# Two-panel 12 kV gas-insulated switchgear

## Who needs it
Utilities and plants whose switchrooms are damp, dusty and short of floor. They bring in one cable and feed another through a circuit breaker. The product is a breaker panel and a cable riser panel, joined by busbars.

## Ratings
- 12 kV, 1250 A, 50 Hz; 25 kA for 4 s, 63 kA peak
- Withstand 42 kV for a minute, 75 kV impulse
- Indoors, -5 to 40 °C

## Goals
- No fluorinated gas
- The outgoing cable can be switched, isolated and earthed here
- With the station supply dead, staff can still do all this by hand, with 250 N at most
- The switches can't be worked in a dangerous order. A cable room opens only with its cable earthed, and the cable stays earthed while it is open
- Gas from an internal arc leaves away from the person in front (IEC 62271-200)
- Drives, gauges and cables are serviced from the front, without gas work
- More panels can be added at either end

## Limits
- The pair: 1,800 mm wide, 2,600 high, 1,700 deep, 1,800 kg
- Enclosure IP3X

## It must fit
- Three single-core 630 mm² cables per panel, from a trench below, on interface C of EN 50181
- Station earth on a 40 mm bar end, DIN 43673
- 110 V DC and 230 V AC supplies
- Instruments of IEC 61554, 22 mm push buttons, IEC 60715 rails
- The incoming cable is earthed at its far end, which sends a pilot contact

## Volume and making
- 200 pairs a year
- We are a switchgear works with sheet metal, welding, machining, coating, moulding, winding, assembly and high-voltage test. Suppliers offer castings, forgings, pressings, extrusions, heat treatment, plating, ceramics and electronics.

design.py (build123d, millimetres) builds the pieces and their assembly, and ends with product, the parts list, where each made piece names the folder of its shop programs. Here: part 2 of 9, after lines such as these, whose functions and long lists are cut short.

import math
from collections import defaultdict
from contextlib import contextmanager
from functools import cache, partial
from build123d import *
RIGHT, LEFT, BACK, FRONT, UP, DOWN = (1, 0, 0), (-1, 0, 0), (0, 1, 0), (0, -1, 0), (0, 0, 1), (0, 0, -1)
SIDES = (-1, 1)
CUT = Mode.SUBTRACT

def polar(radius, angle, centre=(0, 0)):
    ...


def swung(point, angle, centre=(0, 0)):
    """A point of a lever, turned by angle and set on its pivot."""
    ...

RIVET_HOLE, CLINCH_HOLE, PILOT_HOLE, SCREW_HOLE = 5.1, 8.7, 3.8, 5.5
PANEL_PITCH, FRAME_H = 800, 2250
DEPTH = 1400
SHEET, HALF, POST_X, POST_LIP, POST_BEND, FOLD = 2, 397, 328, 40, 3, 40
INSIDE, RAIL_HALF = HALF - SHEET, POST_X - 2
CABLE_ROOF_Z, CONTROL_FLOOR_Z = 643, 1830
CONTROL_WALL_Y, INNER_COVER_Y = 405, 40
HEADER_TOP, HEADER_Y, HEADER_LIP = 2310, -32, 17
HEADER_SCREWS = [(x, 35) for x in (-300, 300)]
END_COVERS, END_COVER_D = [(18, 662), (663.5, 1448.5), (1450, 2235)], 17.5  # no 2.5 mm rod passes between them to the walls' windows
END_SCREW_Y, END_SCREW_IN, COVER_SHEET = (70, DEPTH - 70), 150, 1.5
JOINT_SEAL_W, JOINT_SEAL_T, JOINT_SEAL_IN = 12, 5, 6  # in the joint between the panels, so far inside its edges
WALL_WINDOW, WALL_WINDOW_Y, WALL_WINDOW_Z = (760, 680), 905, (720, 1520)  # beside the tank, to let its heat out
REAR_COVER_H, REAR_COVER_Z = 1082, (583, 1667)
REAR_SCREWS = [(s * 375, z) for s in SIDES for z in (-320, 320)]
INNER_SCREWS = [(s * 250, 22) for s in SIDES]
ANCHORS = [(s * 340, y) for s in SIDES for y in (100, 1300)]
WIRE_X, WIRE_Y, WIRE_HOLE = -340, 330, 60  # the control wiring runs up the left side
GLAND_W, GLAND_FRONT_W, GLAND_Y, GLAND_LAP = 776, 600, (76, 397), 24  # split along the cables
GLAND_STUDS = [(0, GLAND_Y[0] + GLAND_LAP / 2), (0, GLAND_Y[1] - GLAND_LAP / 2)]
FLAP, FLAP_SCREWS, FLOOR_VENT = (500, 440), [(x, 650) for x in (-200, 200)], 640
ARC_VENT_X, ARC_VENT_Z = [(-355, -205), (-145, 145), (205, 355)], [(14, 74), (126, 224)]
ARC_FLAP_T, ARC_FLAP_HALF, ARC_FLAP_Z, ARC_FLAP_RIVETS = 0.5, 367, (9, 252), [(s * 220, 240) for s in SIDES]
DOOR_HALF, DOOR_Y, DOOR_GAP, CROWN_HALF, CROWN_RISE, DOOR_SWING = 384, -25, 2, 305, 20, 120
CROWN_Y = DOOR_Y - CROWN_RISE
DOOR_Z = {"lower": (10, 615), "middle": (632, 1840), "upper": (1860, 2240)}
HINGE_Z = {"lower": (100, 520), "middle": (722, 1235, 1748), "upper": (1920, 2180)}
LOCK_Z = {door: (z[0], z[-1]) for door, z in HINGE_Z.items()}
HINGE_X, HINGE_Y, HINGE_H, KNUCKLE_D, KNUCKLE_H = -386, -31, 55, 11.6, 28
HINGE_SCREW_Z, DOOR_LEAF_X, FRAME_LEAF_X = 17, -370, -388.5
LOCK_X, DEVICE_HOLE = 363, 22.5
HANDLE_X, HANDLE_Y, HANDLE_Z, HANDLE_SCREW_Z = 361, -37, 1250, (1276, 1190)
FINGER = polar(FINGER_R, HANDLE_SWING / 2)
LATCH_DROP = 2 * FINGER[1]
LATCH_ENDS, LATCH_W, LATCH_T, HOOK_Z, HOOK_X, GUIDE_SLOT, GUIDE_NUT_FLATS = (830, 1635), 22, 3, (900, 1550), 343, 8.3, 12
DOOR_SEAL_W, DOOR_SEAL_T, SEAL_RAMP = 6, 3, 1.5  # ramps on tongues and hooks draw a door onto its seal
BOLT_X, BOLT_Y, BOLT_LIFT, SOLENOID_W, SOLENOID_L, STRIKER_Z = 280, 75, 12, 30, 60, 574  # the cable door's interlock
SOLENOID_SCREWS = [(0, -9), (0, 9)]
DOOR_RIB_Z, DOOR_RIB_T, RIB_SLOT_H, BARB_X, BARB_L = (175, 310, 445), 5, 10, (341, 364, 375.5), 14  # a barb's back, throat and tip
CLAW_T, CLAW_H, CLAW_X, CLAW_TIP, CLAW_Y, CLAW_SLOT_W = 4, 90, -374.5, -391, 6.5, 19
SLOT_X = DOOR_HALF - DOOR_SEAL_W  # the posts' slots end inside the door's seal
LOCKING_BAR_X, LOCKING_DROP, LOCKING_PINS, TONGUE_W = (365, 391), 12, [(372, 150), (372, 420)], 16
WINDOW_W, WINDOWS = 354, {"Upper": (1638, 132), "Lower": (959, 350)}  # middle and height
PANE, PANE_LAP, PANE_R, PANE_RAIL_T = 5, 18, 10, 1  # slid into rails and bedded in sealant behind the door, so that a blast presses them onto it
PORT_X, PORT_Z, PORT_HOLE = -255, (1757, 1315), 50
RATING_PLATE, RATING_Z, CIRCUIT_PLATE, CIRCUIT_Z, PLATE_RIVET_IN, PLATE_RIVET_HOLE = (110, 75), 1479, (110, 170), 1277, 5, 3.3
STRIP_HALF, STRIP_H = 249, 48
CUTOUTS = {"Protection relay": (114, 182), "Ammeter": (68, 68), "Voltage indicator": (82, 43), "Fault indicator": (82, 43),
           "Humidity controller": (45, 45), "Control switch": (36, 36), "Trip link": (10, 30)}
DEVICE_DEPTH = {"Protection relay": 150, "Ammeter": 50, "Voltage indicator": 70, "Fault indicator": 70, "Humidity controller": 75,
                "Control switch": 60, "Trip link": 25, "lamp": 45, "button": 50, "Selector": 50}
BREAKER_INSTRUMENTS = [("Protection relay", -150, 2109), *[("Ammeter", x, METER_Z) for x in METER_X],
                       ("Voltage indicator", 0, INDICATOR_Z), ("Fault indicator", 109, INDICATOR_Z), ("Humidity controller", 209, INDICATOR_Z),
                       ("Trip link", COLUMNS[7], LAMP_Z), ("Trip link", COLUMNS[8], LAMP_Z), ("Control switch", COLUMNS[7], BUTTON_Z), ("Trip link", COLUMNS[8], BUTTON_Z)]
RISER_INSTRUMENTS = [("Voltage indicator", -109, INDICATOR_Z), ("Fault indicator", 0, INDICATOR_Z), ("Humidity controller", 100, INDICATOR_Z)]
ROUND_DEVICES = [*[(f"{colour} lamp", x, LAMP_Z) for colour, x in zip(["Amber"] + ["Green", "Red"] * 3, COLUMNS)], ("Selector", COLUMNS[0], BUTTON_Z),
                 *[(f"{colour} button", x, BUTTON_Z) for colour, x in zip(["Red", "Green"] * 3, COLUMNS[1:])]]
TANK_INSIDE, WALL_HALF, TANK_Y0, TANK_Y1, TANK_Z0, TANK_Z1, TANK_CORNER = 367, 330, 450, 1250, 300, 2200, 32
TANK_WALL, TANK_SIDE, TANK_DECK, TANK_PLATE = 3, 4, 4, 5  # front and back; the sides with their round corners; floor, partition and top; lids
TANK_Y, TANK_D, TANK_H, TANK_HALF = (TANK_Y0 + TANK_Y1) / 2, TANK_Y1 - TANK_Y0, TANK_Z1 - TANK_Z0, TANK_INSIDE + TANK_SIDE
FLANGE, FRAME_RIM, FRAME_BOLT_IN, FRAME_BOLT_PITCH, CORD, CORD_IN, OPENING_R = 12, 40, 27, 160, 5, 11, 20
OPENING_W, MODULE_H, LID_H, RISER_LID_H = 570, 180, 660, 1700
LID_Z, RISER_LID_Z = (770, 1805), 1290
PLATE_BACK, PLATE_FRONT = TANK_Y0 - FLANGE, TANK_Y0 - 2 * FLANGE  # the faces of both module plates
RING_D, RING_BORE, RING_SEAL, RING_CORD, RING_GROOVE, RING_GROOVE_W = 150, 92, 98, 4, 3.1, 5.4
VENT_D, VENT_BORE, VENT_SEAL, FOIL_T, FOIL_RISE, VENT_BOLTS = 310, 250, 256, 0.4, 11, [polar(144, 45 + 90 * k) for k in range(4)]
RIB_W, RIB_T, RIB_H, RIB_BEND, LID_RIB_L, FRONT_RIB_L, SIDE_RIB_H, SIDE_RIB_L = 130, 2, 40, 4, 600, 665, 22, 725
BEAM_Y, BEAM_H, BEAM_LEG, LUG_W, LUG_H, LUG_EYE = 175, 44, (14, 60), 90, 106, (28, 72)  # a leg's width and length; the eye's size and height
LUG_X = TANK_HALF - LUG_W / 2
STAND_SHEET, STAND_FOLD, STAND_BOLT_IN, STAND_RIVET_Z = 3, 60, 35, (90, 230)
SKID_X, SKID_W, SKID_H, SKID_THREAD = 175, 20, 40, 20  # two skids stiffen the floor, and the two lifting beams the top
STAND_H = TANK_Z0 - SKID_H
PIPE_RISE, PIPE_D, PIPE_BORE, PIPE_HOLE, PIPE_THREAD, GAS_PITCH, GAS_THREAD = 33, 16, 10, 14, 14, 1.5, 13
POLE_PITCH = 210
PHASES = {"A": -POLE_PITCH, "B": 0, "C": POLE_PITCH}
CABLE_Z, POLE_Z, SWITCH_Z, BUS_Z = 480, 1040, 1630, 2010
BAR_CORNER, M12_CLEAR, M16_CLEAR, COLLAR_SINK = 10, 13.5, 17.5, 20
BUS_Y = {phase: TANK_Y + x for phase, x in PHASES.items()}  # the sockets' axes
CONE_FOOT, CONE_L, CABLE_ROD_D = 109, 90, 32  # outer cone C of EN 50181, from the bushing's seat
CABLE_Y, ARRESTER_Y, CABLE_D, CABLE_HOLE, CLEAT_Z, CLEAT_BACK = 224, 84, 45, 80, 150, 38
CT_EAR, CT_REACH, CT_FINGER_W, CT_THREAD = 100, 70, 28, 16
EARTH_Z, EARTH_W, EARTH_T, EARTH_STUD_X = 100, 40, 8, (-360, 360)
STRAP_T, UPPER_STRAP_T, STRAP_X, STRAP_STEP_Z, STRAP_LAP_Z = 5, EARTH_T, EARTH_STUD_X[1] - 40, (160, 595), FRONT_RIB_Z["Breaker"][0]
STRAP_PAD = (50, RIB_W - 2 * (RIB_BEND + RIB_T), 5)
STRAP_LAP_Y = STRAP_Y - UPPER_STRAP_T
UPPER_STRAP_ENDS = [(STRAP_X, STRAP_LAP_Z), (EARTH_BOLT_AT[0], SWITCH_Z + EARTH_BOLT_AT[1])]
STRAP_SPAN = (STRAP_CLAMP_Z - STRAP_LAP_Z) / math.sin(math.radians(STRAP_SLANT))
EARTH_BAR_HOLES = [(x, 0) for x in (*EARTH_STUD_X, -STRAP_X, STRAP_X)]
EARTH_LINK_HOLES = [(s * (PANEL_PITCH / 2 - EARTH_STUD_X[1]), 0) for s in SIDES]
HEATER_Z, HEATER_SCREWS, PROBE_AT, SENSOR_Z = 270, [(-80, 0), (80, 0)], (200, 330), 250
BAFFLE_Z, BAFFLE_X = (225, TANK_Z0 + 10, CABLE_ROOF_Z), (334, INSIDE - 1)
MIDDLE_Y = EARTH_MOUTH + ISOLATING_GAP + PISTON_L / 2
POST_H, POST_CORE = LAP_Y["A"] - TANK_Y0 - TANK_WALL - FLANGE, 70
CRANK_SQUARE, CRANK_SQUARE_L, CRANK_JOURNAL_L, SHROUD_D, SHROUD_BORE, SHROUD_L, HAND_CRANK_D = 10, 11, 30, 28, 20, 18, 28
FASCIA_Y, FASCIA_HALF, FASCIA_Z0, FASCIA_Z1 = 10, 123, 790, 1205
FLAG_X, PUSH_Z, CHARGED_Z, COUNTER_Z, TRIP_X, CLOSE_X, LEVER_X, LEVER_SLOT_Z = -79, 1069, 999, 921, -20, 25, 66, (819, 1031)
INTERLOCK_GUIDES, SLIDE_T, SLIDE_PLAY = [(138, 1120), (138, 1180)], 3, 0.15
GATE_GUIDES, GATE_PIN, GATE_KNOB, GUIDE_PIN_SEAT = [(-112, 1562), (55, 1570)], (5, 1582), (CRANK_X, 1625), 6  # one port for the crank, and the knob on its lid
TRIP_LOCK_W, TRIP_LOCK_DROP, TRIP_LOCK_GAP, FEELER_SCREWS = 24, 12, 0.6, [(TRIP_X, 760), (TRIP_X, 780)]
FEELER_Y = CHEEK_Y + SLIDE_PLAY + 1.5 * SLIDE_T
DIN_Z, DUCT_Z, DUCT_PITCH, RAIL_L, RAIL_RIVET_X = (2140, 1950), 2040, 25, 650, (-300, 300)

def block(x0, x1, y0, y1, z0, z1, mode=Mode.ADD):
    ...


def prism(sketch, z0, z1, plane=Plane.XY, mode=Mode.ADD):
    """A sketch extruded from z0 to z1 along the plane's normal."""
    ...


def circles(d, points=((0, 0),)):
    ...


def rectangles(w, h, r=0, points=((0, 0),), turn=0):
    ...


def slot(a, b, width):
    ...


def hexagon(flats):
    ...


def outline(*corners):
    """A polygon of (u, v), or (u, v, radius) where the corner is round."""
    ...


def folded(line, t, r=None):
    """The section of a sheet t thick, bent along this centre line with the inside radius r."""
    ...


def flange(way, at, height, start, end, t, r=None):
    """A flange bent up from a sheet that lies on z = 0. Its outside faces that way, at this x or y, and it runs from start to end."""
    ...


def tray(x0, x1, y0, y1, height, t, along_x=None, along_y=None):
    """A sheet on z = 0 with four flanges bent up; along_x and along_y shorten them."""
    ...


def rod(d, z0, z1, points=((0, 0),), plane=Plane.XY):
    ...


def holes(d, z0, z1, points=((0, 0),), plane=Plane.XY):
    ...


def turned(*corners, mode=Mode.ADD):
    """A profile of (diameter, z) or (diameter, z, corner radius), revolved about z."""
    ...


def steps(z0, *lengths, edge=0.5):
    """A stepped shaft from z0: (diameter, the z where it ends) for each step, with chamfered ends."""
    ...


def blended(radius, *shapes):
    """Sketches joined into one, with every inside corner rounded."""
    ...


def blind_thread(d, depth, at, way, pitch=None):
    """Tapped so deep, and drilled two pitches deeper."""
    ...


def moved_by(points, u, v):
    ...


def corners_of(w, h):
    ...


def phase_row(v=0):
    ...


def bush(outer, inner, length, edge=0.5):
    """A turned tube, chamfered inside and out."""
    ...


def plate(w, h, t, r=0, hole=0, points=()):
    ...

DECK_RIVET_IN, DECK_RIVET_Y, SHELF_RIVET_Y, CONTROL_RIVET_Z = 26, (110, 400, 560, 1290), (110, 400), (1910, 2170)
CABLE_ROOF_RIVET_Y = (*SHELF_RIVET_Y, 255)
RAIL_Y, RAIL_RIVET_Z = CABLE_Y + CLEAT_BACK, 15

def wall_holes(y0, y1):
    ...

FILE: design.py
def tank_room_wall(side):
    web = side * (HALF - SHEET / 2)
    with BuildPart() as wall:
        prism(folded([(web, TANK_Y0), (web, DEPTH - SHEET / 2), (side * (HALF - FOLD), DEPTH - SHEET / 2)], SHEET), 0, FRAME_H)
        wall_holes(TANK_Y0, DEPTH)
        prism(rectangles(*WALL_WINDOW, 40, [(WALL_WINDOW_Y, z) for z in WALL_WINDOW_Z]), -HALF, HALF, Plane.YZ, CUT)
        prism(slot((BUS_Y["A"], BUS_Z), (BUS_Y["C"], BUS_Z), RING_D + 20), -HALF, HALF, Plane.YZ, CUT)  # one opening: no steel rings a single phase
        holes(PILOT_HOLE, -DEPTH, SHEET - DEPTH, [(x, z + middle) for x, z in REAR_SCREWS for middle in REAR_COVER_Z if x * side > 0], Plane.XZ)
    return wall.part


@cache
def make_left_rear_wall():
    return tank_room_wall(-1)


@cache
def make_right_rear_wall():
    return tank_room_wall(1)


def deck(depth, rivets):
    """A level sheet between the walls. Its front flange is the rail between the posts; its side flanges run to its rear corners."""
    edge = INSIDE - 2 * SHEET
    block(-edge, edge, POST_LIP + 2, depth - 2 * SHEET, 0, SHEET)
    block(-RAIL_HALF, RAIL_HALF, 2 * SHEET, POST_LIP + 2, 0, SHEET)
    flange(FRONT, 0, FOLD, -RAIL_HALF, RAIL_HALF, SHEET)
    flange(BACK, depth, FOLD, FOLD - INSIDE, INSIDE - FOLD, SHEET)
    for way in (LEFT, RIGHT):
        flange(way, way[0] * INSIDE, FOLD, POST_LIP + 2, depth - 2 * SHEET, SHEET)
    holes(RIVET_HOLE, -HALF, HALF, [(y, DECK_RIVET_IN) for y in rivets], Plane.YZ)


def gland_outline(inset=0):
    front, split, rear = GLAND_Y[0] + inset, CABLE_Y + inset, GLAND_Y[1] - inset
    narrow, wide = (GLAND_FRONT_W - inset) / 2, (GLAND_W - inset) / 2
    right = [(narrow, front, 5), (narrow, split), (wide, split, 5), (wide, rear, 5)]
    return outline(*right, *[(-x, *rest) for x, *rest in right[::-1]])


@cache
def make_floor():
    with BuildPart() as floor:
        deck(DEPTH, DECK_RIVET_Y)
        holes(14, 0, SHEET, ANCHORS)
        holes(4, 0, SHEET, GLAND_STUDS)
        prism(gland_outline(GLAND_LAP), 0, SHEET, mode=CUT)  # a cable swings forward in it until its plug is off the cone
        prism(rectangles(FLOOR_VENT, FLOOR_VENT, 20, [(0, TANK_Y)]), 0, SHEET, mode=CUT)  # the lower bursting disc vents into the trench
    return floor.part


def gland_half(y0, y1):
    """Not steel, which the single-core cables would heat"""
    with BuildPart() as cover:
        prism(gland_outline(), 0, SHEET)
        holes(CABLE_HOLE, 0, SHEET, phase_row(CABLE_Y))
        holes(WIRE_HOLE, 0, SHEET, [(WIRE_X, WIRE_Y)])
        holes(SCREW_HOLE, 0, SHEET, GLAND_STUDS)
        block(-HALF, HALF, y0, y1, 0, SHEET, Mode.INTERSECT)
    return cover.part


@cache
def make_gland_plate():
    return gland_half(CABLE_Y, TANK_Y0)


@cache
def make_front_gland_plate():
    return gland_half(0, CABLE_Y)


@cache
def make_roof():
    with BuildPart() as roof:
        deck(DEPTH, DECK_RIVET_Y)
        holes(PILOT_HOLE, 0, SHEET, HEADER_SCREWS + FLAP_SCREWS)
        prism(rectangles(FLAP[0] - 60, FLAP[1] - 90, 20, [(0, TANK_Y)]), 0, SHEET, mode=CUT)
        prism(rectangles(LUG_W + 3, FLANGE + 3, 1, moved_by(corners_of(2 * LUG_X, 2 * BEAM_Y), 0, TANK_Y)), 0, SHEET, mode=CUT)  # for the lifting eyes
    return roof.part


@cache
def make_relief_flap():
    """Screwed along its front edge; a row of slots lets it fold up and throw the gas rearward"""
    with BuildPart() as flap:
        prism(rectangles(*FLAP, 8), 0, SHEET)
        holes(SCREW_HOLE, 0, SHEET, moved_by(FLAP_SCREWS, 0, -TANK_Y))
        prism(rectangles(80, 4, 1.5, [(k * 95, 38 - FLAP[1] / 2) for k in range(-2, 3)]), 0, SHEET, mode=CUT)
    return flap.part


def room_shelf(wire_x, rivets, screws=()):
    with BuildPart() as shelf:
        deck(TANK_Y0 - 2, rivets)
        holes(WIRE_HOLE, 0, SHEET, [(wire_x, WIRE_Y)])
        holes(PILOT_HOLE, 0, SHEET, INNER_SCREWS)
        if screws:
            holes(4.5, 0, SHEET, screws)
    return shelf.part


@cache
def make_control_floor():
    return room_shelf(WIRE_X, SHELF_RIVET_Y)


@cache
def make_cable_roof():
    """Fitted with its flanges down. The earth strap passes through the notch in its rear edge."""
    with BuildPart() as roof:
        add(room_shelf(-WIRE_X, CABLE_ROOF_RIVET_Y, moved_by(SOLENOID_SCREWS, -BOLT_X, BOLT_Y)))
        block(FOLD - INSIDE, EARTH_W / 2 + 3 - STRAP_X, STRAP_LAP_Y - STRAP_T - 3, TANK_Y0, 0, FOLD, CUT)
        prism(rectangles(TRIP_LOCK_W + 3, SLIDE_T + 2, 1, [(-TRIP_X, FEELER_Y)]), 0, SHEET, mode=CUT)  # guides the door feeler
    return roof.part


@cache
def make_control_wall():
    height = FRAME_H - CONTROL_FLOOR_Z
    with BuildPart() as wall:
        block(2 * SHEET - INSIDE, INSIDE - 2 * SHEET, SHEET, height - SHEET, 0, SHEET)
        for way in (LEFT, RIGHT):
            flange(way, way[0] * INSIDE, FOLD, FOLD + 5, height - FOLD - 5, SHEET)
        holes(RIVET_HOLE, -HALF, HALF, [(z - CONTROL_FLOOR_Z, FOLD / 2) for z in CONTROL_RIVET_Z], Plane.YZ)
        holes(RIVET_HOLE, 0, SHEET, [(x, z - CONTROL_FLOOR_Z) for x in RAIL_RIVET_X for z in (*DIN_Z, DUCT_Z)])
    return wall.part


@cache
def make_tank_stand():
    """Its windows leave a post under each skid, and a band behind the earth bar"""
    with BuildPart() as stand:
        tray(-INSIDE, INSIDE, SHEET, STAND_H, STAND_FOLD, STAND_SHEET, along_y=(FOLD + 10, STAND_H - 10))
        holes(RIVET_HOLE, -HALF, HALF, [(z, STAND_BOLT_IN) for z in STAND_RIVET_Z], Plane.YZ)
        holes(11, -STAND_H, STAND_SHEET - STAND_H, [(s * SKID_X, STAND_BOLT_IN) for s in SIDES], Plane.XZ)
        holes(RIVET_HOLE, 0, STAND_SHEET, ARC_FLAP_RIVETS)
        holes(11, 0, STAND_SHEET, phase_row(EARTH_Z))  # clear of the earth bar's screws
        for x0, x1 in ARC_VENT_X:
            for z0, z1 in ARC_VENT_Z:
                prism(rectangles(x1 - x0, z1 - z0, 6, [((x0 + x1) / 2, (z0 + z1) / 2)]), 0, STAND_SHEET, mode=CUT)
    return stand.part


@cache
def make_cable_room_flap():
    """Hangs behind the front stand's windows. An arc at a cable plug folds it back and vents into the trench, at 0.7 bar at most;
    gas from the tank's bursting disc presses it shut"""
    low, high = ARC_FLAP_Z
    with BuildPart() as flap:
        prism(rectangles(2 * ARC_FLAP_HALF, high - low, 5, [(0, (low + high) / 2)]), 0, ARC_FLAP_T)
        holes(RIVET_HOLE, 0, ARC_FLAP_T, ARC_FLAP_RIVETS)
        holes(11, 0, ARC_FLAP_T, phase_row(EARTH_Z))
    return flap.part


@cache
def make_arc_baffle():
    """Spot-welded to the front stand: it shuts the cable room off from the space under and beside the tank"""
    (low, sill, high), (inner, outer) = BAFFLE_Z, BAFFLE_X
    right = [(outer, low, 3), (outer, high, 3), (inner, high, 3), (inner, sill, 10)]
    with BuildPart() as baffle:
        prism(outline(*right, *[(-x, z, r) for x, z, r in right[::-1]]), 0, SHEET)
        holes(SCREW_HOLE, 0, SHEET, ARC_FLAP_RIVETS)
        holes(4, 0, SHEET, moved_by(HEATER_SCREWS, 0, HEATER_Z))
    return baffle.part


@cache
def make_cable_rail():
    with BuildPart() as rail:
        tray(-INSIDE, INSIDE, -35, 35, FOLD, SHEET)
        holes(RIVET_HOLE, -HALF, HALF, [(s * RAIL_RIVET_Z, FOLD / 2) for s in SIDES], Plane.YZ)
        holes(11, 0, SHEET, phase_row())
    return rail.part


@cache
def make_header():
    top, face = HEADER_TOP - FRAME_H - SHEET / 2, HEADER_Y + SHEET / 2
    with BuildPart() as header:
        prism(folded([(50, SHEET / 2), (-2, SHEET / 2), (face, top - HEADER_LIP), (face, top), (-8, top)], SHEET), -HALF, HALF, Plane.YZ)
        holes(SCREW_HOLE, 0, SHEET, HEADER_SCREWS)
    return header.part


def end_cover(z0, z1):
    half = (z1 - z0) / 2
    with BuildPart() as cover:
        tray(-DEPTH / 2, DEPTH / 2, -half, half, END_COVER_D, COVER_SHEET)
        holes(6.6, 0, COVER_SHEET, [(y - DEPTH / 2, s * (half - END_SCREW_IN)) for y in END_SCREW_Y for s in SIDES])
    return cover.part


@cache
def make_lower_end_cover():
    return end_cover(*END_COVERS[0])


@cache
def make_upper_end_cover():
    return end_cover(*END_COVERS[1])


@cache
def make_rear_cover():
    with BuildPart() as cover:
        prism(rectangles(2 * INSIDE - 4, REAR_COVER_H - 4 * COVER_SHEET, 3), 0, COVER_SHEET)
        for way in (FRONT, BACK):
            flange(way, way[1] * REAR_COVER_H / 2, 20, FOLD - INSIDE, INSIDE - FOLD, COVER_SHEET)
        holes(SCREW_HOLE, 0, COVER_SHEET, REAR_SCREWS)
        vents = [(k * 110, s * 440 + row * 12) for k in range(-2, 3) for s in SIDES for row in range(-2, 3)]  # cooling air for the tank
        prism(rectangles(90, 2.4, points=vents), 0, COVER_SHEET, mode=CUT)
    return cover.part


def inner_cover(ports):
    height = CONTROL_FLOOR_Z - CABLE_ROOF_Z
    web, low, high = INNER_COVER_Y + COVER_SHEET / 2, COVER_SHEET / 2, height - COVER_SHEET / 2
    prism(folded([(10, low), (web, low), (web, high), (10, high)], COVER_SHEET), -RAIL_HALF, RAIL_HALF, Plane.YZ)
    holes(SCREW_HOLE, 0, height, INNER_SCREWS)
    holes(56, -50, -30, [(PORT_X, z - CABLE_ROOF_Z) for z in ports], Plane.XZ)


@cache
def make_mechanism_cover():
    with BuildPart() as cover:
        inner_cover(PORT_Z)
        prism(rectangles(2 * FASCIA_HALF - 6, FASCIA_Z1 - FASCIA_Z0 - 6, 3, [(0, (FASCIA_Z0 + FASCIA_Z1) / 2 - CABLE_ROOF_Z)]), -50, -30, Plane.XZ, CUT)
        prism(rectangles(420, 190, 8, [(0, SWITCH_Z + 10 - CABLE_ROOF_Z)]), -50, -30, Plane.XZ, CUT)
    return cover.part


@cache
def make_riser_cover():
    with BuildPart() as cover:
        inner_cover(PORT_Z[:1])
    return cover.part


@cache
def make_panel_spacer():
    return bush(24, 9, PANEL_PITCH - 2 * HALF)


@cache
def make_joint_seal():
    """Stuck round the breaker panel's right side; it leaves 1 mm of the joint open"""
    w, h = DEPTH - 2 * JOINT_SEAL_IN, FRAME_H - 2 * JOINT_SEAL_IN
    with BuildPart() as seal:
        prism(rectangles(w, h), 0, JOINT_SEAL_T)
        prism(rectangles(w - 2 * JOINT_SEAL_W, h - 2 * JOINT_SEAL_W), 0, JOINT_SEAL_T, mode=CUT)
    return seal.part


# ---------------------------------------------------------------- Doors


def door_line(inset):
    """The door's section seen from above, so far inside its outer face."""
    slant = inset * math.tan(math.radians(22.5))
    right = [(CROWN_HALF - slant, CROWN_Y + inset), (CROWN_HALF + CROWN_RISE - slant, DOOR_Y + inset), (DOOR_HALF - inset, DOOR_Y + inset), (DOOR_HALF - inset, -DOOR_GAP)]
    return [(-x, y) for x, y in right[::-1]] + right


def door(level, *openings):
    """A door with a raised middle, its lower edge on z = 0. The openings are sketches at their height above the floor."""
    z0, z1 = DOOR_Z[level]
    hinge_holes = circles(4.5, [(DOOR_LEAF_X, z + s * HINGE_SCREW_Z) for z in HINGE_Z[level] for s in SIDES])
    lock_holes = circles(DEVICE_HOLE, [(LOCK_X, z) for z in LOCK_Z[level]])
    with BuildPart() as skin:
        prism(folded(door_line(SHEET / 2), SHEET), 0, z1 - z0)
        for sketch in (hinge_holes, lock_holes, *openings):
            prism(sketch, 0, -CROWN_Y, Plane.XZ.shift_origin((0, 0, -z0)), CUT)
    return skin.part


def plate_rivets(size, z=0):
    return moved_by(corners_of(size[0] - 2 * PLATE_RIVET_IN, size[1] - 2 * PLATE_RIVET_IN), 0, z)


def middle_door(ports, *windows):
    return door("middle", circles(PORT_HOLE, [(PORT_X, z) for z in ports]), circles(PLATE_RIVET_HOLE, plate_rivets(RATING_PLATE, RATING_Z) + plate_rivets(CIRCUIT_PLATE, CIRCUIT_Z)),
                circles(5.5, [(HANDLE_X, z) for z in HANDLE_SCREW_Z]), rectangles(8, 28, 2, [(HANDLE_X, HANDLE_Z)]), *windows)


def cutouts(instruments):
    """Meters 72 and 48 have the cutouts of IEC 61554."""
    return [rectangles(*CUTOUTS[name], points=[(x, z)]) for name, x, z in instruments]


@cache
def make_cable_door():
    return door("lower")


@cache
def make_breaker_door():
    return middle_door(PORT_Z, *[rectangles(WINDOW_W, h, 10, [(0, z)]) for z, h in WINDOWS.values()])


@cache
def make_riser_door():
    return middle_door(PORT_Z[:1])


@cache
def make_relay_door():
    return door("upper", circles(DEVICE_HOLE, [(x, z) for _, x, z in ROUND_DEVICES]), *cutouts(BREAKER_INSTRUMENTS))  # 22 mm holes of IEC 60947-5-1


@cache
def make_indicator_door():
    return door("upper", *cutouts(RISER_INSTRUMENTS))


@cache
def make_door_cap():
    """Welded into the top and the bottom of each door."""
    first, *bends, last = door_line(SHEET)
    with BuildPart() as cap:
        prism(outline(first, *[(*p, k * SHEET) for p, k in zip(bends, (1, 2, 1, 1, 2, 1))], last), 0, SHEET)
    return cap.part


@cache
def make_door_rib():
    """Three are welded on edge across a cable door and bear the 46 kN of 1 bar; the barb of each passes through the lock post"""
    _, _, *bends, corner, _ = door_line(SHEET)
    (back, throat, tip), start, edge, catch = BARB_X, CLAW_X + CLAW_T / 2, -1, SHEET + SLIDE_T + 1
    crown = [(*p, k * SHEET) for p, k in zip(bends, (2, 1, 1, 2))]
    with BuildPart() as rib:
        prism(outline((start, edge), (start, corner[1]), *crown, (tip, corner[1]), (tip, edge, 2), (throat, edge, 1), (throat, catch, 0.5), (tip, catch, 1),
                      (tip, catch + BARB_L, 4), (back, catch + BARB_L, 8), (back, edge, 1)), -DOOR_RIB_T / 2, DOOR_RIB_T / 2)
    return rib.part


@cache
def make_door_claw():
    """Welded to a cable door and the ends of its ribs; as the door shuts, its three lips swing in behind the hinge post"""
    foot = DOOR_Y + SHEET
    with BuildPart() as claw:
        block(CLAW_X - CLAW_T / 2, CLAW_X + CLAW_T / 2, foot, -DOOR_SEAL_T, DOOR_RIB_Z[0] - CLAW_H / 2, DOOR_RIB_Z[-1] + CLAW_H / 2)
        for z in DOOR_RIB_Z:
            prism(folded([(CLAW_X, foot), (CLAW_X, CLAW_Y), (CLAW_TIP, CLAW_Y)], CLAW_T), z - CLAW_H / 2, z + CLAW_H / 2)
    return claw.part


@cache
def make_locking_bar():
    """Slides behind the lock post; y is the height above the floor. It stands on the tongue of the cable door's lower lock, which lifts it
    in front of the ribs' barbs. Unlocked, it drops, and they pass through its notches"""
    (inner, outer), foot = LOCKING_BAR_X, LOCK_Z["lower"][0] + TONGUE_W / 2
    top = DOOR_RIB_Z[-1] + LOCKING_DROP + 25
    with BuildPart() as bar:
        prism(outline((outer - 11, foot, 1), (outer, foot, 1), (outer, top, 3), (inner, top, 3), (inner, foot + 32, 5)), 0, SLIDE_T)
        prism(rectangles(2 * (SLOT_X - inner), RIB_SLOT_H, 2, [(inner, z + LOCKING_DROP) for z in DOOR_RIB_Z]), 0, SLIDE_T, mode=CUT)
        holes(GUIDE_PIN_SEAT, 0, SLIDE_T, LOCKING_PINS)
    return bar.part


@cache
def make_locking_bar_pin():
    return guide_pin(SHEET, 11.5)


@cache
def make_rating_strip():
    right = [(STRIP_HALF, 0), (STRIP_HALF, -19, 14), (215, -19, 8), (205, -32, 12), (172, -33, 14), (154, -STRIP_H, 18)]
    with BuildPart() as strip:
        prism(outline(*right[::-1], *[(-c[0], *c[1:]) for c in right]), 0, SHEET)
    return strip.part


@cache
def make_rating_plate():
    return plate(*RATING_PLATE, 1, 3, PLATE_RIVET_HOLE, plate_rivets(RATING_PLATE))


@cache
def make_circuit_plate():
    return plate(*CIRCUIT_PLATE, 1, 3, PLATE_RIVET_HOLE, plate_rivets(CIRCUIT_PLATE))


@cache
def make_legend_plate():
    return plate(45, 13, 1, 2)


@cache
def make_port_cap():
    """Pulled out to read the density gauge behind it"""
    with BuildPart() as cap:
        turned((0, 1.5), (52, 1.5), (54, 0.5), (54, 0), (PORT_HOLE - 0.2, 0), (PORT_HOLE - 0.2, -SHEET), (PORT_HOLE + 0.8, -SHEET), (PORT_HOLE + 0.8, -SHEET - 0.5), (PORT_HOLE - 1, -7), (PORT_HOLE - 3, -7), (PORT_HOLE - 3, -0.5), (0, -0.5))
    return cap.part


@cache
def make_upper_pane():
    return plate(WINDOW_W + 2 * PANE_LAP, WINDOWS["Upper"][1] + 2 * PANE_LAP, PANE, PANE_R)


@cache
def make_lower_pane():
    return plate(WINDOW_W + 2 * PANE_LAP, WINDOWS["Lower"][1] + 2 * PANE_LAP, PANE, PANE_R)


def pane_rail(length):
    """Its foot is spot-welded to the door on z = 0, and its lip lies over the pane, whose edge is x = 0"""
    foot, rise = PANE_RAIL_T / 2, PANE + 0.5
    with BuildPart() as rail:
        prism(folded([(22, foot), (1.5 + rise, foot), (1.5, foot + rise), (-12, foot + rise)], PANE_RAIL_T), -length / 2, length / 2, Plane.XZ)
    return rail.part


@cache
def make_upper_pane_rail():
    return pane_rail(WINDOWS["Upper"][1])


@cache
def make_lower_pane_rail():
    return pane_rail(WINDOWS["Lower"][1])


@cache
def make_latch_bar():
    """Slides on the inside of a middle door, about the handle's pivot; its two hooks rise behind the post"""
    reach = -DOOR_Y + 0.2  # to the back of the post
    with BuildPart() as bar:
        block(-LATCH_W / 2, LATCH_W / 2, *[z - HANDLE_Z for z in LATCH_ENDS], 0, LATCH_T)
        for z in (z - HANDLE_Z for z in HOOK_Z):
            flange(RIGHT, HANDLE_X - HOOK_X, reach + 10, z - 10, z + 30, LATCH_T)
            prism(outline((z + 18, 12), (z + 30, 12), (z + 30, reach + SEAL_RAMP), (z + 25, reach), (z + 18, reach)), 12, 20, Plane.YZ, CUT)
        for z in (z - HANDLE_Z for z in HANDLE_SCREW_Z):
            prism(slot((0, z + 0.15), (0, z + LATCH_DROP - 0.15), GUIDE_SLOT), 0, LATCH_T, mode=CUT)
        prism(rectangles(8, 8.4, points=[(0, FINGER[1])]), 0, LATCH_T, mode=CUT)
    return bar.part


@cache
def make_latch_keeper():
    """An angle spot-welded along a middle door's edge. It stiffens the door, and holds the latch bar down behind its hooks"""
    edge, over_bar = DOOR_HALF - 1.5 * SHEET, DOOR_Y + 1.5 * SHEET + LATCH_T + 0.5
    low, high = HANDLE_SCREW_Z[1] - 25, HANDLE_SCREW_Z[0] + 25
    with BuildPart() as keeper:
        prism(folded([(HANDLE_X - LATCH_W / 2 + 2, over_bar), (edge, over_bar), (edge, -DOOR_SEAL_T - 1)], SHEET), *LATCH_ENDS)
        prism(rectangles(2 * LATCH_W, high - low, 4, [(HANDLE_X - LATCH_W / 2, (low + high) / 2)]), 0, -DOOR_Y, Plane.XZ, CUT)  # clear of the handle's finger and nuts
    return keeper.part


def door_seal(level):
    """Stuck on the frame; the door's edge squeezes it by a third"""
    w, h = 2 * DOOR_HALF + 1, DOOR_Z[level][1] - DOOR_Z[level][0] + 1
    with BuildPart() as seal:
        prism(rectangles(w, h), 0, DOOR_SEAL_T)
        prism(rectangles(w - 2 * DOOR_SEAL_W, h - 2 * DOOR_SEAL_W), 0, DOOR_SEAL_T, mode=CUT)
    return seal.part


@cache
def make_lower_door_seal():
    return door_seal("lower")


@cache
def make_middle_door_seal():
    return door_seal("middle")


@cache
def make_upper_door_seal():
    return door_seal("upper")


def door_ramp(y, land, nose):
    """Welded inside a cable door. As the door shuts, its nose lifts what hangs at this y."""
    foot, knee = CROWN_Y + SHEET + 1.5 - y, (land, -1.5)
    prism(folded([(foot, -40), (foot, -1.5), knee, polar(nose, -30, knee)], 3), -15, 15, Plane.YZ)


@cache
def make_door_striker():
    """The solenoid's bolt drops into its eye"""
    with BuildPart() as striker:
        door_ramp(BOLT_Y, 22, 24)
        holes(12, -3, 0)
    return striker.part


@cache
def make_feeler_ramp():
    """Holds the trip lock up while the cable door is shut"""
    with BuildPart() as ramp:
        door_ramp(FEELER_Y, 8, 32)
    return ramp.part


@cache
def make_door_solenoid():
    """Hangs under the cable roof"""
    with BuildPart() as case:
        prism(rectangles(SOLENOID_W, SOLENOID_W, 2), -SOLENOID_L, 0)
        holes(12.1, -55, -25 + BOLT_LIFT)
        holes(8.1, -SOLENOID_L, -55)
        holes(4, -8, 0, SOLENOID_SCREWS)
    return case.part


@cache
def make_door_solenoid_bolt():
    tip = STRIKER_Z - 8 - (CABLE_ROOF_Z - SHEET)
    with BuildPart() as bolt:
        turned((0, tip), (8, tip, 3), (8, -55), (12, -55), (12, -25), (0, -25))
    return bolt.part


@cache
def make_guide_nut():
    """A shouldered M5 nut on which a 3 mm bar slides"""
    with BuildPart() as nut:
        rod(8, 0, 3.3)
        prism(hexagon(GUIDE_NUT_FLATS), 3.3, 7)
        holes(5, 0, 7)
    return nut.part

@cache
def make_hinge_frame_leaf():
    with BuildPart() as leaf:
        rod(KNUCKLE_D, -HINGE_H / 2, HINGE_H / 2)
        block(-5.8, 1, 0, -HINGE_Y, -HINGE_H / 2, HINGE_H / 2)
        prism(outline(*[swung(p, -DOOR_SWING) for p in ((0, -3), (0, -5.7), (10, -5.7), (10, -3))]), -HINGE_H / 2, HINGE_H / 2)  # the stop
        block(-10, 10, -10, 6.5, -KNUCKLE_H / 2 - 0.1, KNUCKLE_H / 2 + 0.1, CUT)
        rod(5, -HINGE_H / 2 - 1, HINGE_H / 2 + 1)
        holes(4, HINGE_Y, HINGE_Y + 8, [(FRAME_LEAF_X - HINGE_X, HINGE_SCREW_Z)], Plane.XZ)
        rod(4.3, HINGE_Y - SHEET, HINGE_Y, [(FRAME_LEAF_X - HINGE_X, -HINGE_SCREW_Z)], Plane.XZ)  # locating peg
    return leaf.part


@cache
def make_hinge_door_leaf():
    back = DOOR_Y - HINGE_Y
    with BuildPart() as leaf:
        prism(outline((6.2, -HINGE_H / 2), (26, -HINGE_H / 2, 3), (26, HINGE_H / 2, 3), (6.2, HINGE_H / 2)), -back, 3, Plane.XZ)
        block(0, 7, -3, 5, -KNUCKLE_H / 2, KNUCKLE_H / 2)
        rod(KNUCKLE_D, -KNUCKLE_H / 2, KNUCKLE_H / 2)
        holes(5.1, -KNUCKLE_H / 2, KNUCKLE_H / 2)
        holes(4, -back, 7.5 - back, [(DOOR_LEAF_X - HINGE_X, HINGE_SCREW_Z)], Plane.XZ)
        rod(4.3, -back - SHEET, -back, [(DOOR_LEAF_X - HINGE_X, -HINGE_SCREW_Z)], Plane.XZ)
    return leaf.part


@cache
def make_lock_housing():
    with BuildPart() as housing:
        turned((12.1, -20), (22, -20), (22, 0), (28, 0), (28, 2), (22, 6), (16, 6), (16, 0), (12.1, 0))
    return housing.part


@cache
def make_lock_barrel():
    with BuildPart() as barrel:
        steps(DOOR_Y - SHEET, (15, -20.1), (12, 0), (15.5, 2), (5, 6))
        block(-1, 1, -5, 5, 2, 5)
        holes(6, DOOR_Y - SHEET, DOOR_Y - SHEET + 9)
    return barrel.part


@cache
def make_lock_tongue():
    half = TONGUE_W / 2
    with BuildPart() as tongue:
        prism(outline((-half, -half, 7), (25, -half, 4), (25, half, 4), (-half, half, 7)), 0, 3)
        for s in SIDES:
            prism(outline((3 * s, 0), (half * s, 0), (half * s, SEAL_RAMP)), 8, 25, Plane.YZ, CUT)
        rod(6, -8, 0)
        prism(hexagon(10), 3, 7)
    return tongue.part


@cache
def make_handle_base():
    """About the lever's pivot, with z toward the viewer."""
    face = HANDLE_Y - DOOR_Y
    with BuildPart() as base:
        prism(rectangles(18, 182, 2, [(0, -55)]), face, face + 5)
        prism(outline((-7, face), (7, face), (7, 6, 5), (-7, 6, 5)), -9, 9, Plane.YZ)
        block(-6.1, 6.1, -8, 8, face + 5, 7, CUT)
        block(-4, 4, -14, 14, face, face + 5, CUT)
        rod(4, -9, 9, plane=Plane.YZ)
        holes(5.5, face, face + 5, [(0, z - HANDLE_Z) for z in HANDLE_SCREW_Z])
    return base.part


@cache
def make_handle_lever():
    seat, finger = HANDLE_Y - DOOR_Y + 5, (FINGER[1], -FINGER[0])
    with BuildPart() as lever:
        prism(outline((-11, 3), (-11, 13), (-55, 25, 90), (-124, 23), (-124, 12), (-55, 15, 80)), -8, 8, Plane.YZ)
        prism(slot((0, 0), (-15, 9), 10), -6, 6, Plane.YZ)
        prism(slot((0, 0), finger, 4.5), -3, 3, Plane.YZ)
        rod(8, -3, 3, [finger], Plane.YZ)
        prism(rectangles(28, 34, 6, [(0, -139)]), seat, 24)
        rod(23, 24, 29, [(0, -141)])
        holes(12, 26, 29, [(0, -141)])
        block(14, 18, -147, -135, 4, 16)  # padlock lug
        holes(4.1, -9, 9, plane=Plane.YZ)
    return lever.part


# ---------------------------------------------------------------- Instruments: the door's face is z = 0


def instrument(name, w, h, proud, r=2):
    """A bezel, and a case just under its cutout with a spring catch at two corners."""
    half, high = CUTOUTS[name][0] / 2 - 0.25, CUTOUTS[name][1] / 2 - 0.25
    prism(rectangles(w, h, r), 0, proud)
    block(-half, half, -high, high, -DEVICE_DEPTH[name], 0)
    for s in SIDES:
        prism(outline((s * half, -SHEET), (s * (half + 0.8), -SHEET), (s * half, -SHEET - 3)), s * (high - 6) - 4, s * (high - 6) + 4, Plane.XZ)


@cache
def make_protection_relay():
    with BuildPart() as relay:
        instrument("Protection relay", 128, 198, 10, 4)
        prism(rectangles(60, 30, 1, [(0, 34)]), 8.5, 10, mode=CUT)  # display
        rod(3.5, 10, 11, [(9 * k - 31.5, -10) for k in range(8)])
        rod(11, 10, 11.5, [(0, -46)] + [polar(13, 90 * k, (0, -46)) for k in range(4)])
        prism(rectangles(7, 13, 3, moved_by(corners_of(50, 17), 0, -46)), 10, 11.5)
        prism(rectangles(16, 150, points=[(x, 0) for x in (-35, 0, 35)]), -162, -150)  # terminals
    return relay.part


@cache
def make_ammeter():
    with BuildPart() as meter:
        instrument("Ammeter", 72, 72, 10)
        prism(rectangles(65, 65, 2), 8.5, 10, mode=CUT)
        prism(outline((33, -33), (33, -6), (6, -33)), 8.5, 9.5)  # covers the movement
        rod(7, 8.5, 10.5, [(24, -24)])  # zero screw
        prism(slot((24, -24), (-24, -24), 1), 8.5, 9)
        rod(6, -60, -50, [(-18, 0), (18, 0)])
    return meter.part


@cache
def make_voltage_indicator():
    with BuildPart() as unit:
        instrument("Voltage indicator", 88, 48, 6)
        rod(7, 6, 8, [(x, 7) for x in (-29, -16, -3)] + [(13, -5), (28, -5)])
        holes(6, 0, 6, [(x, -7) for x in (-29, -16, -3)])  # test sockets
        rod(3, 6, 7, [(13, 8), (28, 8)])
    return unit.part


@cache
def make_fault_indicator():
    with BuildPart() as unit:
        instrument("Fault indicator", 88, 48, 6)
        prism(rectangles(80, 40, 1), 5, 6, mode=CUT)
        prism(rectangles(55, 36, 1, [(-11, 1)]), 5, 5.5)  # window over the flags
        rod(17, 5, 9, [(-28, -4)])
        rod(4, 5, 6.5, [(x, 4) for x in (-10, 4, 13, 22)] + [(31, 9)])
    return unit.part


@cache
def make_humidity_controller():
    with BuildPart() as unit:
        instrument("Humidity controller", 48, 48, 10, 3)
        prism(rectangles(41, 41, 2), 9.3, 10, mode=CUT)
    return unit.part


@cache
def make_control_switch():
    with BuildPart() as switch:
        instrument("Control switch", 46, 46, 6)
        prism(rectangles(41, 41, 1), 5.3, 6, mode=CUT)
        rod(22, 5.3, 11)
        prism(slot(polar(12, 130), polar(14, -50), 8), 11, 24)
    return switch.part


@cache
def make_trip_link():
    with BuildPart() as link:
        instrument("Trip link", 14, 36, 4)
        prism(rectangles(10, 32, 3), 4, 18)
        rod(6, 4, 10, [(6, -9), (-6, 7)])
    return link.part


def pilot_lamp():
    with BuildPart() as lamp:
        turned((0, -DEVICE_DEPTH["lamp"]), (20, -DEVICE_DEPTH["lamp"]), (20, -18), (22, -18), (22, 0), (29, 0), (29, 5), (27, 5), (27, 15, 6), (0, 15))
    return lamp.part


@cache
def make_amber_lamp():
    return pilot_lamp()


@cache
def make_green_lamp():
    return pilot_lamp()


@cache
def make_red_lamp():
    return pilot_lamp()


def push_button():
    with BuildPart() as button:
        turned((0, -DEVICE_DEPTH["button"]), (20, -DEVICE_DEPTH["button"]), (20, -18), (22, -18), (22, 0), (25, 0), (25, 10, 1), (20, 10), (20, 8), (18, 8), (18, 11, 1), (0, 11))
    return button.part


@cache
def make_red_button():
    return push_button()


@cache
def make_green_button():
    return push_button()


@cache
def make_button_guard():
    """Its lid stands open."""
    hinge, opened = (19, 15), 110
    with BuildPart() as lid:
        turned((29, 0), (31, 0), (31, 5, 2), (0, 5), (0, 4), (29, 4, 1))
        block(-6, 6, 14.5, hinge[0], 0, 2)
        block(-4, 4, -21, -14.5, 0, 2)
    with BuildPart() as guard:
        turned((22.4, 0), (31, 0), (31, hinge[1], 1), (27, hinge[1]), (27, 1), (22.4, 1))
        block(-10, 10, 14, 21, 0, hinge[1] - 1)
        rod(5, -13, 13, [hinge], Plane.YZ)
        block(-4, 4, -21, -14, 0, 12)
        holes(2.5, 0, 12, [(0, -18)])
        add(Pos(0, *hinge) * Rot(X=-opened) * Pos(Y=-hinge[0]) * lid.part)
    return guard.part


@cache
def make_selector():
    with BuildPart() as selector:
        turned((0, -DEVICE_DEPTH["Selector"]), (20, -DEVICE_DEPTH["Selector"]), (20, -18), (22, -18), (22, 0), (29, 0), (29, 8, 2), (21, 8), (21, 12), (0, 12))
        prism(slot(polar(8, 55), polar(8, 235), 6), 12, 24)
    return selector.part


@cache
def make_ring_nut():
    with BuildPart() as nut:
        prism(hexagon(27), 0, 5)
        holes(22, 0, 5)
    return nut.part


# ---------------------------------------------------------------- Control room and cable room


@cache
def make_din_rail():
    with BuildPart() as rail:
        prism(folded([(-17.5, 7), (-13, 7), (-13, 0.5), (13, 0.5), (13, 7), (17.5, 7)], 1, 0.8), -RAIL_L / 2, RAIL_L / 2, Plane.YZ)
        prism(rectangles(15, 5.3, 2.6, [(25 * k, 0) for k in range(-11, 12)]), 0, 1, mode=CUT)
        holes(RIVET_HOLE, 0, 1, [(x, 0) for x in RAIL_RIVET_X])
    return rail.part


def rail_device(width, *upper_half):
    """A device whose DIN foot has its floor on z = 0; upper_half is its side view as (y, z)."""
    foot = [(17.65, 0), (17.65, -1.2), (15.5, -1.2), (15.5, -4)]
    half = foot + list(upper_half)
    prism(outline(*half, *[(-y, z) for y, z in half[::-1]]), -width / 2, width / 2, Plane.YZ)


@cache
def make_miniature_breaker():
    with BuildPart() as breaker:
        rail_device(35.6, (44, -4), (44, 44), (22.5, 44), (22.5, 62))
        block(-15, 15, 0, 8, 62, 72)
        holes(7, 36, 44, corners_of(17.8, 68))
    return breaker.part


@cache
def make_contactor():
    with BuildPart() as contactor:
        rail_device(45, (29, -4), (29, 40), (14, 40), (14, 54))
        holes(5.5, 34, 40, [(x, s * 22) for x in (-15, -5, 5, 15) for s in SIDES])
    return contactor.part


@cache
def make_terminal_strip():
    with BuildPart() as strip:
        rail_device(186, (24, -4), (24, 26), (15, 40))
        holes(4, 32, 40, [(6.2 * (k - 14.5), s * 9) for k in range(30) for s in SIDES])
    return strip.part


@cache
def make_cabinet_lamp():
    with BuildPart() as lamp:
        rail_device(140, (22, -4), (22, 22))
        rod(30, -65, 65, [(0, 22)], Plane.YZ)
    return lamp.part


@cache
def make_wire_duct():
    with BuildPart() as duct:
        block(-RAIL_L / 2, RAIL_L / 2, -20, 20, 0, 40)
        block(-RAIL_L / 2, RAIL_L / 2, -18, 18, 2, 40, CUT)
        prism(rectangles(10, 40, points=[(DUCT_PITCH * k, 0) for k in range(-12, 13)]), 10, 40, mode=CUT)
        holes(RIVET_HOLE, 0, 2, [(x, 0) for x in RAIL_RIVET_X])
    return duct.part


@cache
def make_heater():
    with BuildPart() as heater:
        prism(rectangles(180, 70, 4), 0, 4)
        prism(rectangles(4, 70, points=[(12 * k, 0) for k in range(-5, 6)]), 4, 25)
        holes(4.5, 0, 4, HEATER_SCREWS)
    return heater.part


@cache
def make_humidity_probe():
    with BuildPart() as probe:
        prism(rectangles(46, 58, 4), 0, 22)
        prism(rectangles(30, 2, points=[(0, 5 * k) for k in range(-3, 4)]), 20, 22, mode=CUT)
    return probe.part


@cache
def make_fault_sensor():
    """Clipped round the leg of a cable plug, above the screen's earth lead."""
    with BuildPart() as sensor:
        rod(76, 0, 26)
        prism(rectangles(36, 24, 3, [(0, 42)]), 0, 26)
        holes(56, 0, 26)
    return sensor.part


@cache
def make_hand_crank():
    """Its slip clutch passes no more than the motor's stall torque."""
    with BuildPart() as crank:
        steps(0, (SHROUD_BORE - 2, 90), (HAND_CRANK_D, 150))
        prism(slot((0, 0), (100, 0), 20), 150, 156)
        rod(HAND_CRANK_D, 156, 236, [(100, 0)])
        prism(rectangles(CRANK_SQUARE + 0.2, CRANK_SQUARE + 0.2), 0, CRANK_SQUARE_L, mode=CUT)
    return crank.part


def grommet(hole, bore):
    with BuildPart() as ring:
        turned((bore, 0), (hole - 4, 0), (hole - 4, -2 * SHEET), (hole - 1, -2 * SHEET), (hole + 1.6, -SHEET), (hole, -SHEET), (hole, 0), (hole + 8, 0), (hole + 8, 2), (bore + 4, 8), (bore, 8))
    return ring.part


@cache
def make_wire_grommet():
    return grommet(WIRE_HOLE, 50)


@cache
def make_cable_grommet():
    return grommet(CABLE_HOLE, CABLE_D)


@cache
def make_cable_cleat():
    with BuildPart() as cleat:
        prism(outline((-42, 0), (42, 0), (42, 50, 4), (20, 70, 15), (-20, 70, 15), (-42, 50, 4)), -25, 25, Plane.XZ)
        holes(CABLE_D, -25, 25, [(0, CLEAT_BACK)], Plane.XZ)
        rod(10, -16, 0)
    return cleat.part


CONNECTOR_L = 190


@cache
def make_cable_plug():
    """The foot of the bushing's cone is z = 0."""
    leg = [(0, PLATE_BACK - CONE_FOOT - CABLE_Y)]
    with BuildPart() as plug:
        rod(80, 0, CONNECTOR_L)
        rod(68, 0, 200, leg, Plane.XZ)
        rod(56, 200, 260, leg, Plane.XZ)
        turned((0, 0), (55, 0), (45, CONE_L), (16, CONE_L), (16, CONE_L - 25), (0, CONE_L - 25), mode=CUT)
        holes(16, CONNECTOR_L - 28, CONNECTOR_L)
    return plug.part


@cache
def make_surge_arrester():
    leg = [(0, PLATE_BACK - CONE_FOOT - CONNECTOR_L - ARRESTER_Y)]
    with BuildPart() as arrester:
        turned((0, -25), (16, -25), (16, 0), (78, 0), (78, 105, 10), (0, 105))
        rod(66, 0, 270, leg, Plane.XZ)
        rod(10, 270, 290, leg, Plane.XZ)
    return arrester.part


@cache
def make_earth_bar():
    """Both ends are a bar end 40 of DIN 43673."""
    with BuildPart() as bar:
        prism(rectangles(2 * EARTH_STUD_X[1] + EARTH_W, EARTH_W), 0, EARTH_T)
        with Locations(Plane.XY.reverse()), Locations(*EARTH_BAR_HOLES):
            CounterSinkHole(M12_CLEAR / 2, COLLAR_SINK / 2, counter_sink_angle=90)  # clears the weld collars of the studs
        holes(8, 0, EARTH_T, phase_row())  # M8, for the cable screens and arresters
    return bar.part


@cache
def make_earth_strap():
    """200 mm2 from the earth bar, over the transformer rails and through the cable roof, onto the upper strap."""
    foot, rails, lap = (y - STRAP_T / 2 for y in (TANK_Y0 - EARTH_T, TANK_Y0 - RIB_H, STRAP_LAP_Y))
    (lower, upper), run = STRAP_STEP_Z, 1 / math.tan(math.radians(20))
    line = [(foot, EARTH_Z - EARTH_W / 2), (foot, lower), (rails, lower + run * (foot - rails)), (rails, upper), (lap, upper + run * (rails - lap)), (lap, STRAP_LAP_Z + EARTH_W / 2)]
    with BuildPart() as strap:
        prism(folded(line, STRAP_T, 6), -EARTH_W / 2, EARTH_W / 2, Plane.YZ)
        holes(M12_CLEAR, -TANK_Y0, 0, [(0, STRAP_LAP_Z)], Plane.XZ)
        prism(slot((0, EARTH_Z - 3), (0, EARTH_Z + 3), M12_CLEAR), -TANK_Y0, 0, Plane.XZ, CUT)
    return strap.part


@cache
def make_upper_earth_strap():
    """Clamped on two ribs on its way to the earthing bolt: 54 kA peak bend it with 150 MPa. It is taken off before a module is drawn."""
    length = math.dist(*UPPER_STRAP_ENDS)
    with BuildPart() as strap:
        block(-EARTH_W / 2, length + 17, -EARTH_W / 2, EARTH_W / 2, 0, UPPER_STRAP_T)
        holes(M16_CLEAR, 0, UPPER_STRAP_T, [(along, 0) for along in (0, STRAP_SPAN, length)])
    return strap.part


@cache
def make_strap_pad():
    """Welded across a rib's crown, from flank to flank, as the parent metal of an M12 stud."""
    return plate(*STRAP_PAD, 5)


@cache
def make_earth_link():
    return plate(math.dist(*EARTH_LINK_HOLES) + 36, EARTH_W, EARTH_T, 0, M12_CLEAR, EARTH_LINK_HOLES)


# ---------------------------------------------------------------- Tanks


def opening(h, grown=0, points=((0, 0),)):
    return rectangles(OPENING_W + 2 * grown, h + 2 * grown, OPENING_R + min(grown, 15), points)


def frame_bolts(h):
    """Evenly round an opening, the corner ones drawn in toward its radius."""
    w, h = OPENING_W + 2 * FRAME_BOLT_IN, h + 2 * FRAME_BOLT_IN
    across, along = math.ceil(w / FRAME_BOLT_PITCH), math.ceil(h / FRAME_BOLT_PITCH)
    return [*corners_of(w - 12, h - 12), *[(w * (k / across - 0.5), s * h / 2) for k in range(1, across) for s in SIDES],
            *[(s * w / 2, h * (k / along - 0.5)) for k in range(1, along) for s in SIDES]]


@cache
def make_tank_side():
    web, edge = TANK_HALF - TANK_SIDE / 2, (TANK_D - TANK_SIDE) / 2
    with BuildPart() as side:
        prism(folded([(WALL_HALF, -edge), (web, -edge), (web, edge), (WALL_HALF, edge)], TANK_SIDE, TANK_CORNER), 0, TANK_H)
        holes(RING_BORE, 0, TANK_HALF, [(y - TANK_Y, BUS_Z - TANK_Z0) for y in BUS_Y.values()], Plane.YZ)
    return side.part


def tank_wall(*openings):
    """A front or rear wall; y is the height above the floor."""
    with BuildPart() as wall:
        block(-WALL_HALF, WALL_HALF, TANK_Z0, TANK_Z1, 0, TANK_WALL)
        for sketch in openings:
            prism(sketch, 0, TANK_WALL, mode=CUT)
    return wall.part


@cache
def make_breaker_tank_front():
    return tank_wall(opening(MODULE_H, 0, [(0, POLE_Z), (0, SWITCH_Z)]), circles(RING_BORE, phase_row(CABLE_Z)), circles(PIPE_HOLE, [(PORT_X, z + PIPE_RISE) for z in PORT_Z]))


@cache
def make_breaker_tank_back():
    return tank_wall(opening(LID_H, 0, [(0, z) for z in LID_Z]))


@cache
def make_riser_tank_front():
    return tank_wall(circles(RING_BORE, phase_row(CABLE_Z)), circles(PIPE_HOLE, [(PORT_X, PORT_Z[0] + PIPE_RISE)]))


@cache
def make_riser_tank_back():
    return tank_wall(opening(RISER_LID_H, 0, [(0, RISER_LID_Z)]))


def tank_deck(*ports):
    """It fits between the folds of the sides, and steps out to the thinner front and back."""
    with BuildPart() as deck_plate:
        prism(rectangles(2 * TANK_INSIDE, TANK_D - 2 * TANK_SIDE, TANK_CORNER), 0, TANK_DECK)
        prism(rectangles(2 * WALL_HALF, TANK_D - 2 * TANK_WALL), 0, TANK_DECK)
        for sketch in ports:
            prism(sketch, 0, TANK_DECK, mode=CUT)
    return deck_plate.part


@cache
def make_riser_tank_floor():
    return tank_deck()


@cache
def make_tank_end():
    return tank_deck(circles(VENT_BORE))


@cache
def make_tank_partition():
    return tank_deck(circles(RING_BORE, phase_row(MIDDLE_Y - TANK_Y)))


def rib(length, height=RIB_H, t=RIB_T):
    half, top = (RIB_W - t) / 2, height - t / 2
    with BuildPart() as channel:
        prism(folded([(-half, 0), (-half, top), (half, top), (half, 0)], t, RIB_BEND), -length / 2, length / 2, Plane.YZ)
    return channel.part


@cache
def make_side_rib():
    return rib(SIDE_RIB_L, SIDE_RIB_H, TANK_WALL)


@cache
def make_cross_rib():
    return rib(LID_RIB_L)


@cache
def make_front_rib():
    return rib(FRONT_RIB_L)


SKID_BOLTS = [(0, s * (TANK_D / 2 - STAND_BOLT_IN)) for s in SIDES]


@cache
def make_tank_skid():
    """Welded on edge under the floor; its ends are bolted to the two stands."""
    with BuildPart() as skid:
        prism(rectangles(SKID_W, TANK_D), 0, SKID_H)
        for point in SKID_BOLTS:
            blind_thread(10, SKID_THREAD, (*point, SKID_H), DOWN)
    return skid.part


@cache
def make_transformer_rail():
    """Welded on edge above and below the cable bushings: it stiffens the wall, and its fingers carry the ring transformers."""
    fingers = rectangles(CT_FINGER_W, CT_REACH, points=phase_row(CT_REACH / 2))
    with BuildPart() as rail:
        prism(blended(10, rectangles(FRONT_RIB_L, RIB_H, points=[(0, RIB_H / 2)]), fingers), -FLANGE / 2, FLANGE / 2)
        for x in PHASES.values():
            blind_thread(6, CT_THREAD, (x, CT_REACH, 0), FRONT)
    return rail.part


@cache
def make_post_rail():
    """Welded inside the tank, over a rib. In a short circuit each post insulator pushes sideways with up to 4.3 kN."""
    return plate(2 * POLE_PITCH + POST_CORE + 30, POST_CORE + 10, FLANGE, 20, 16, phase_row())
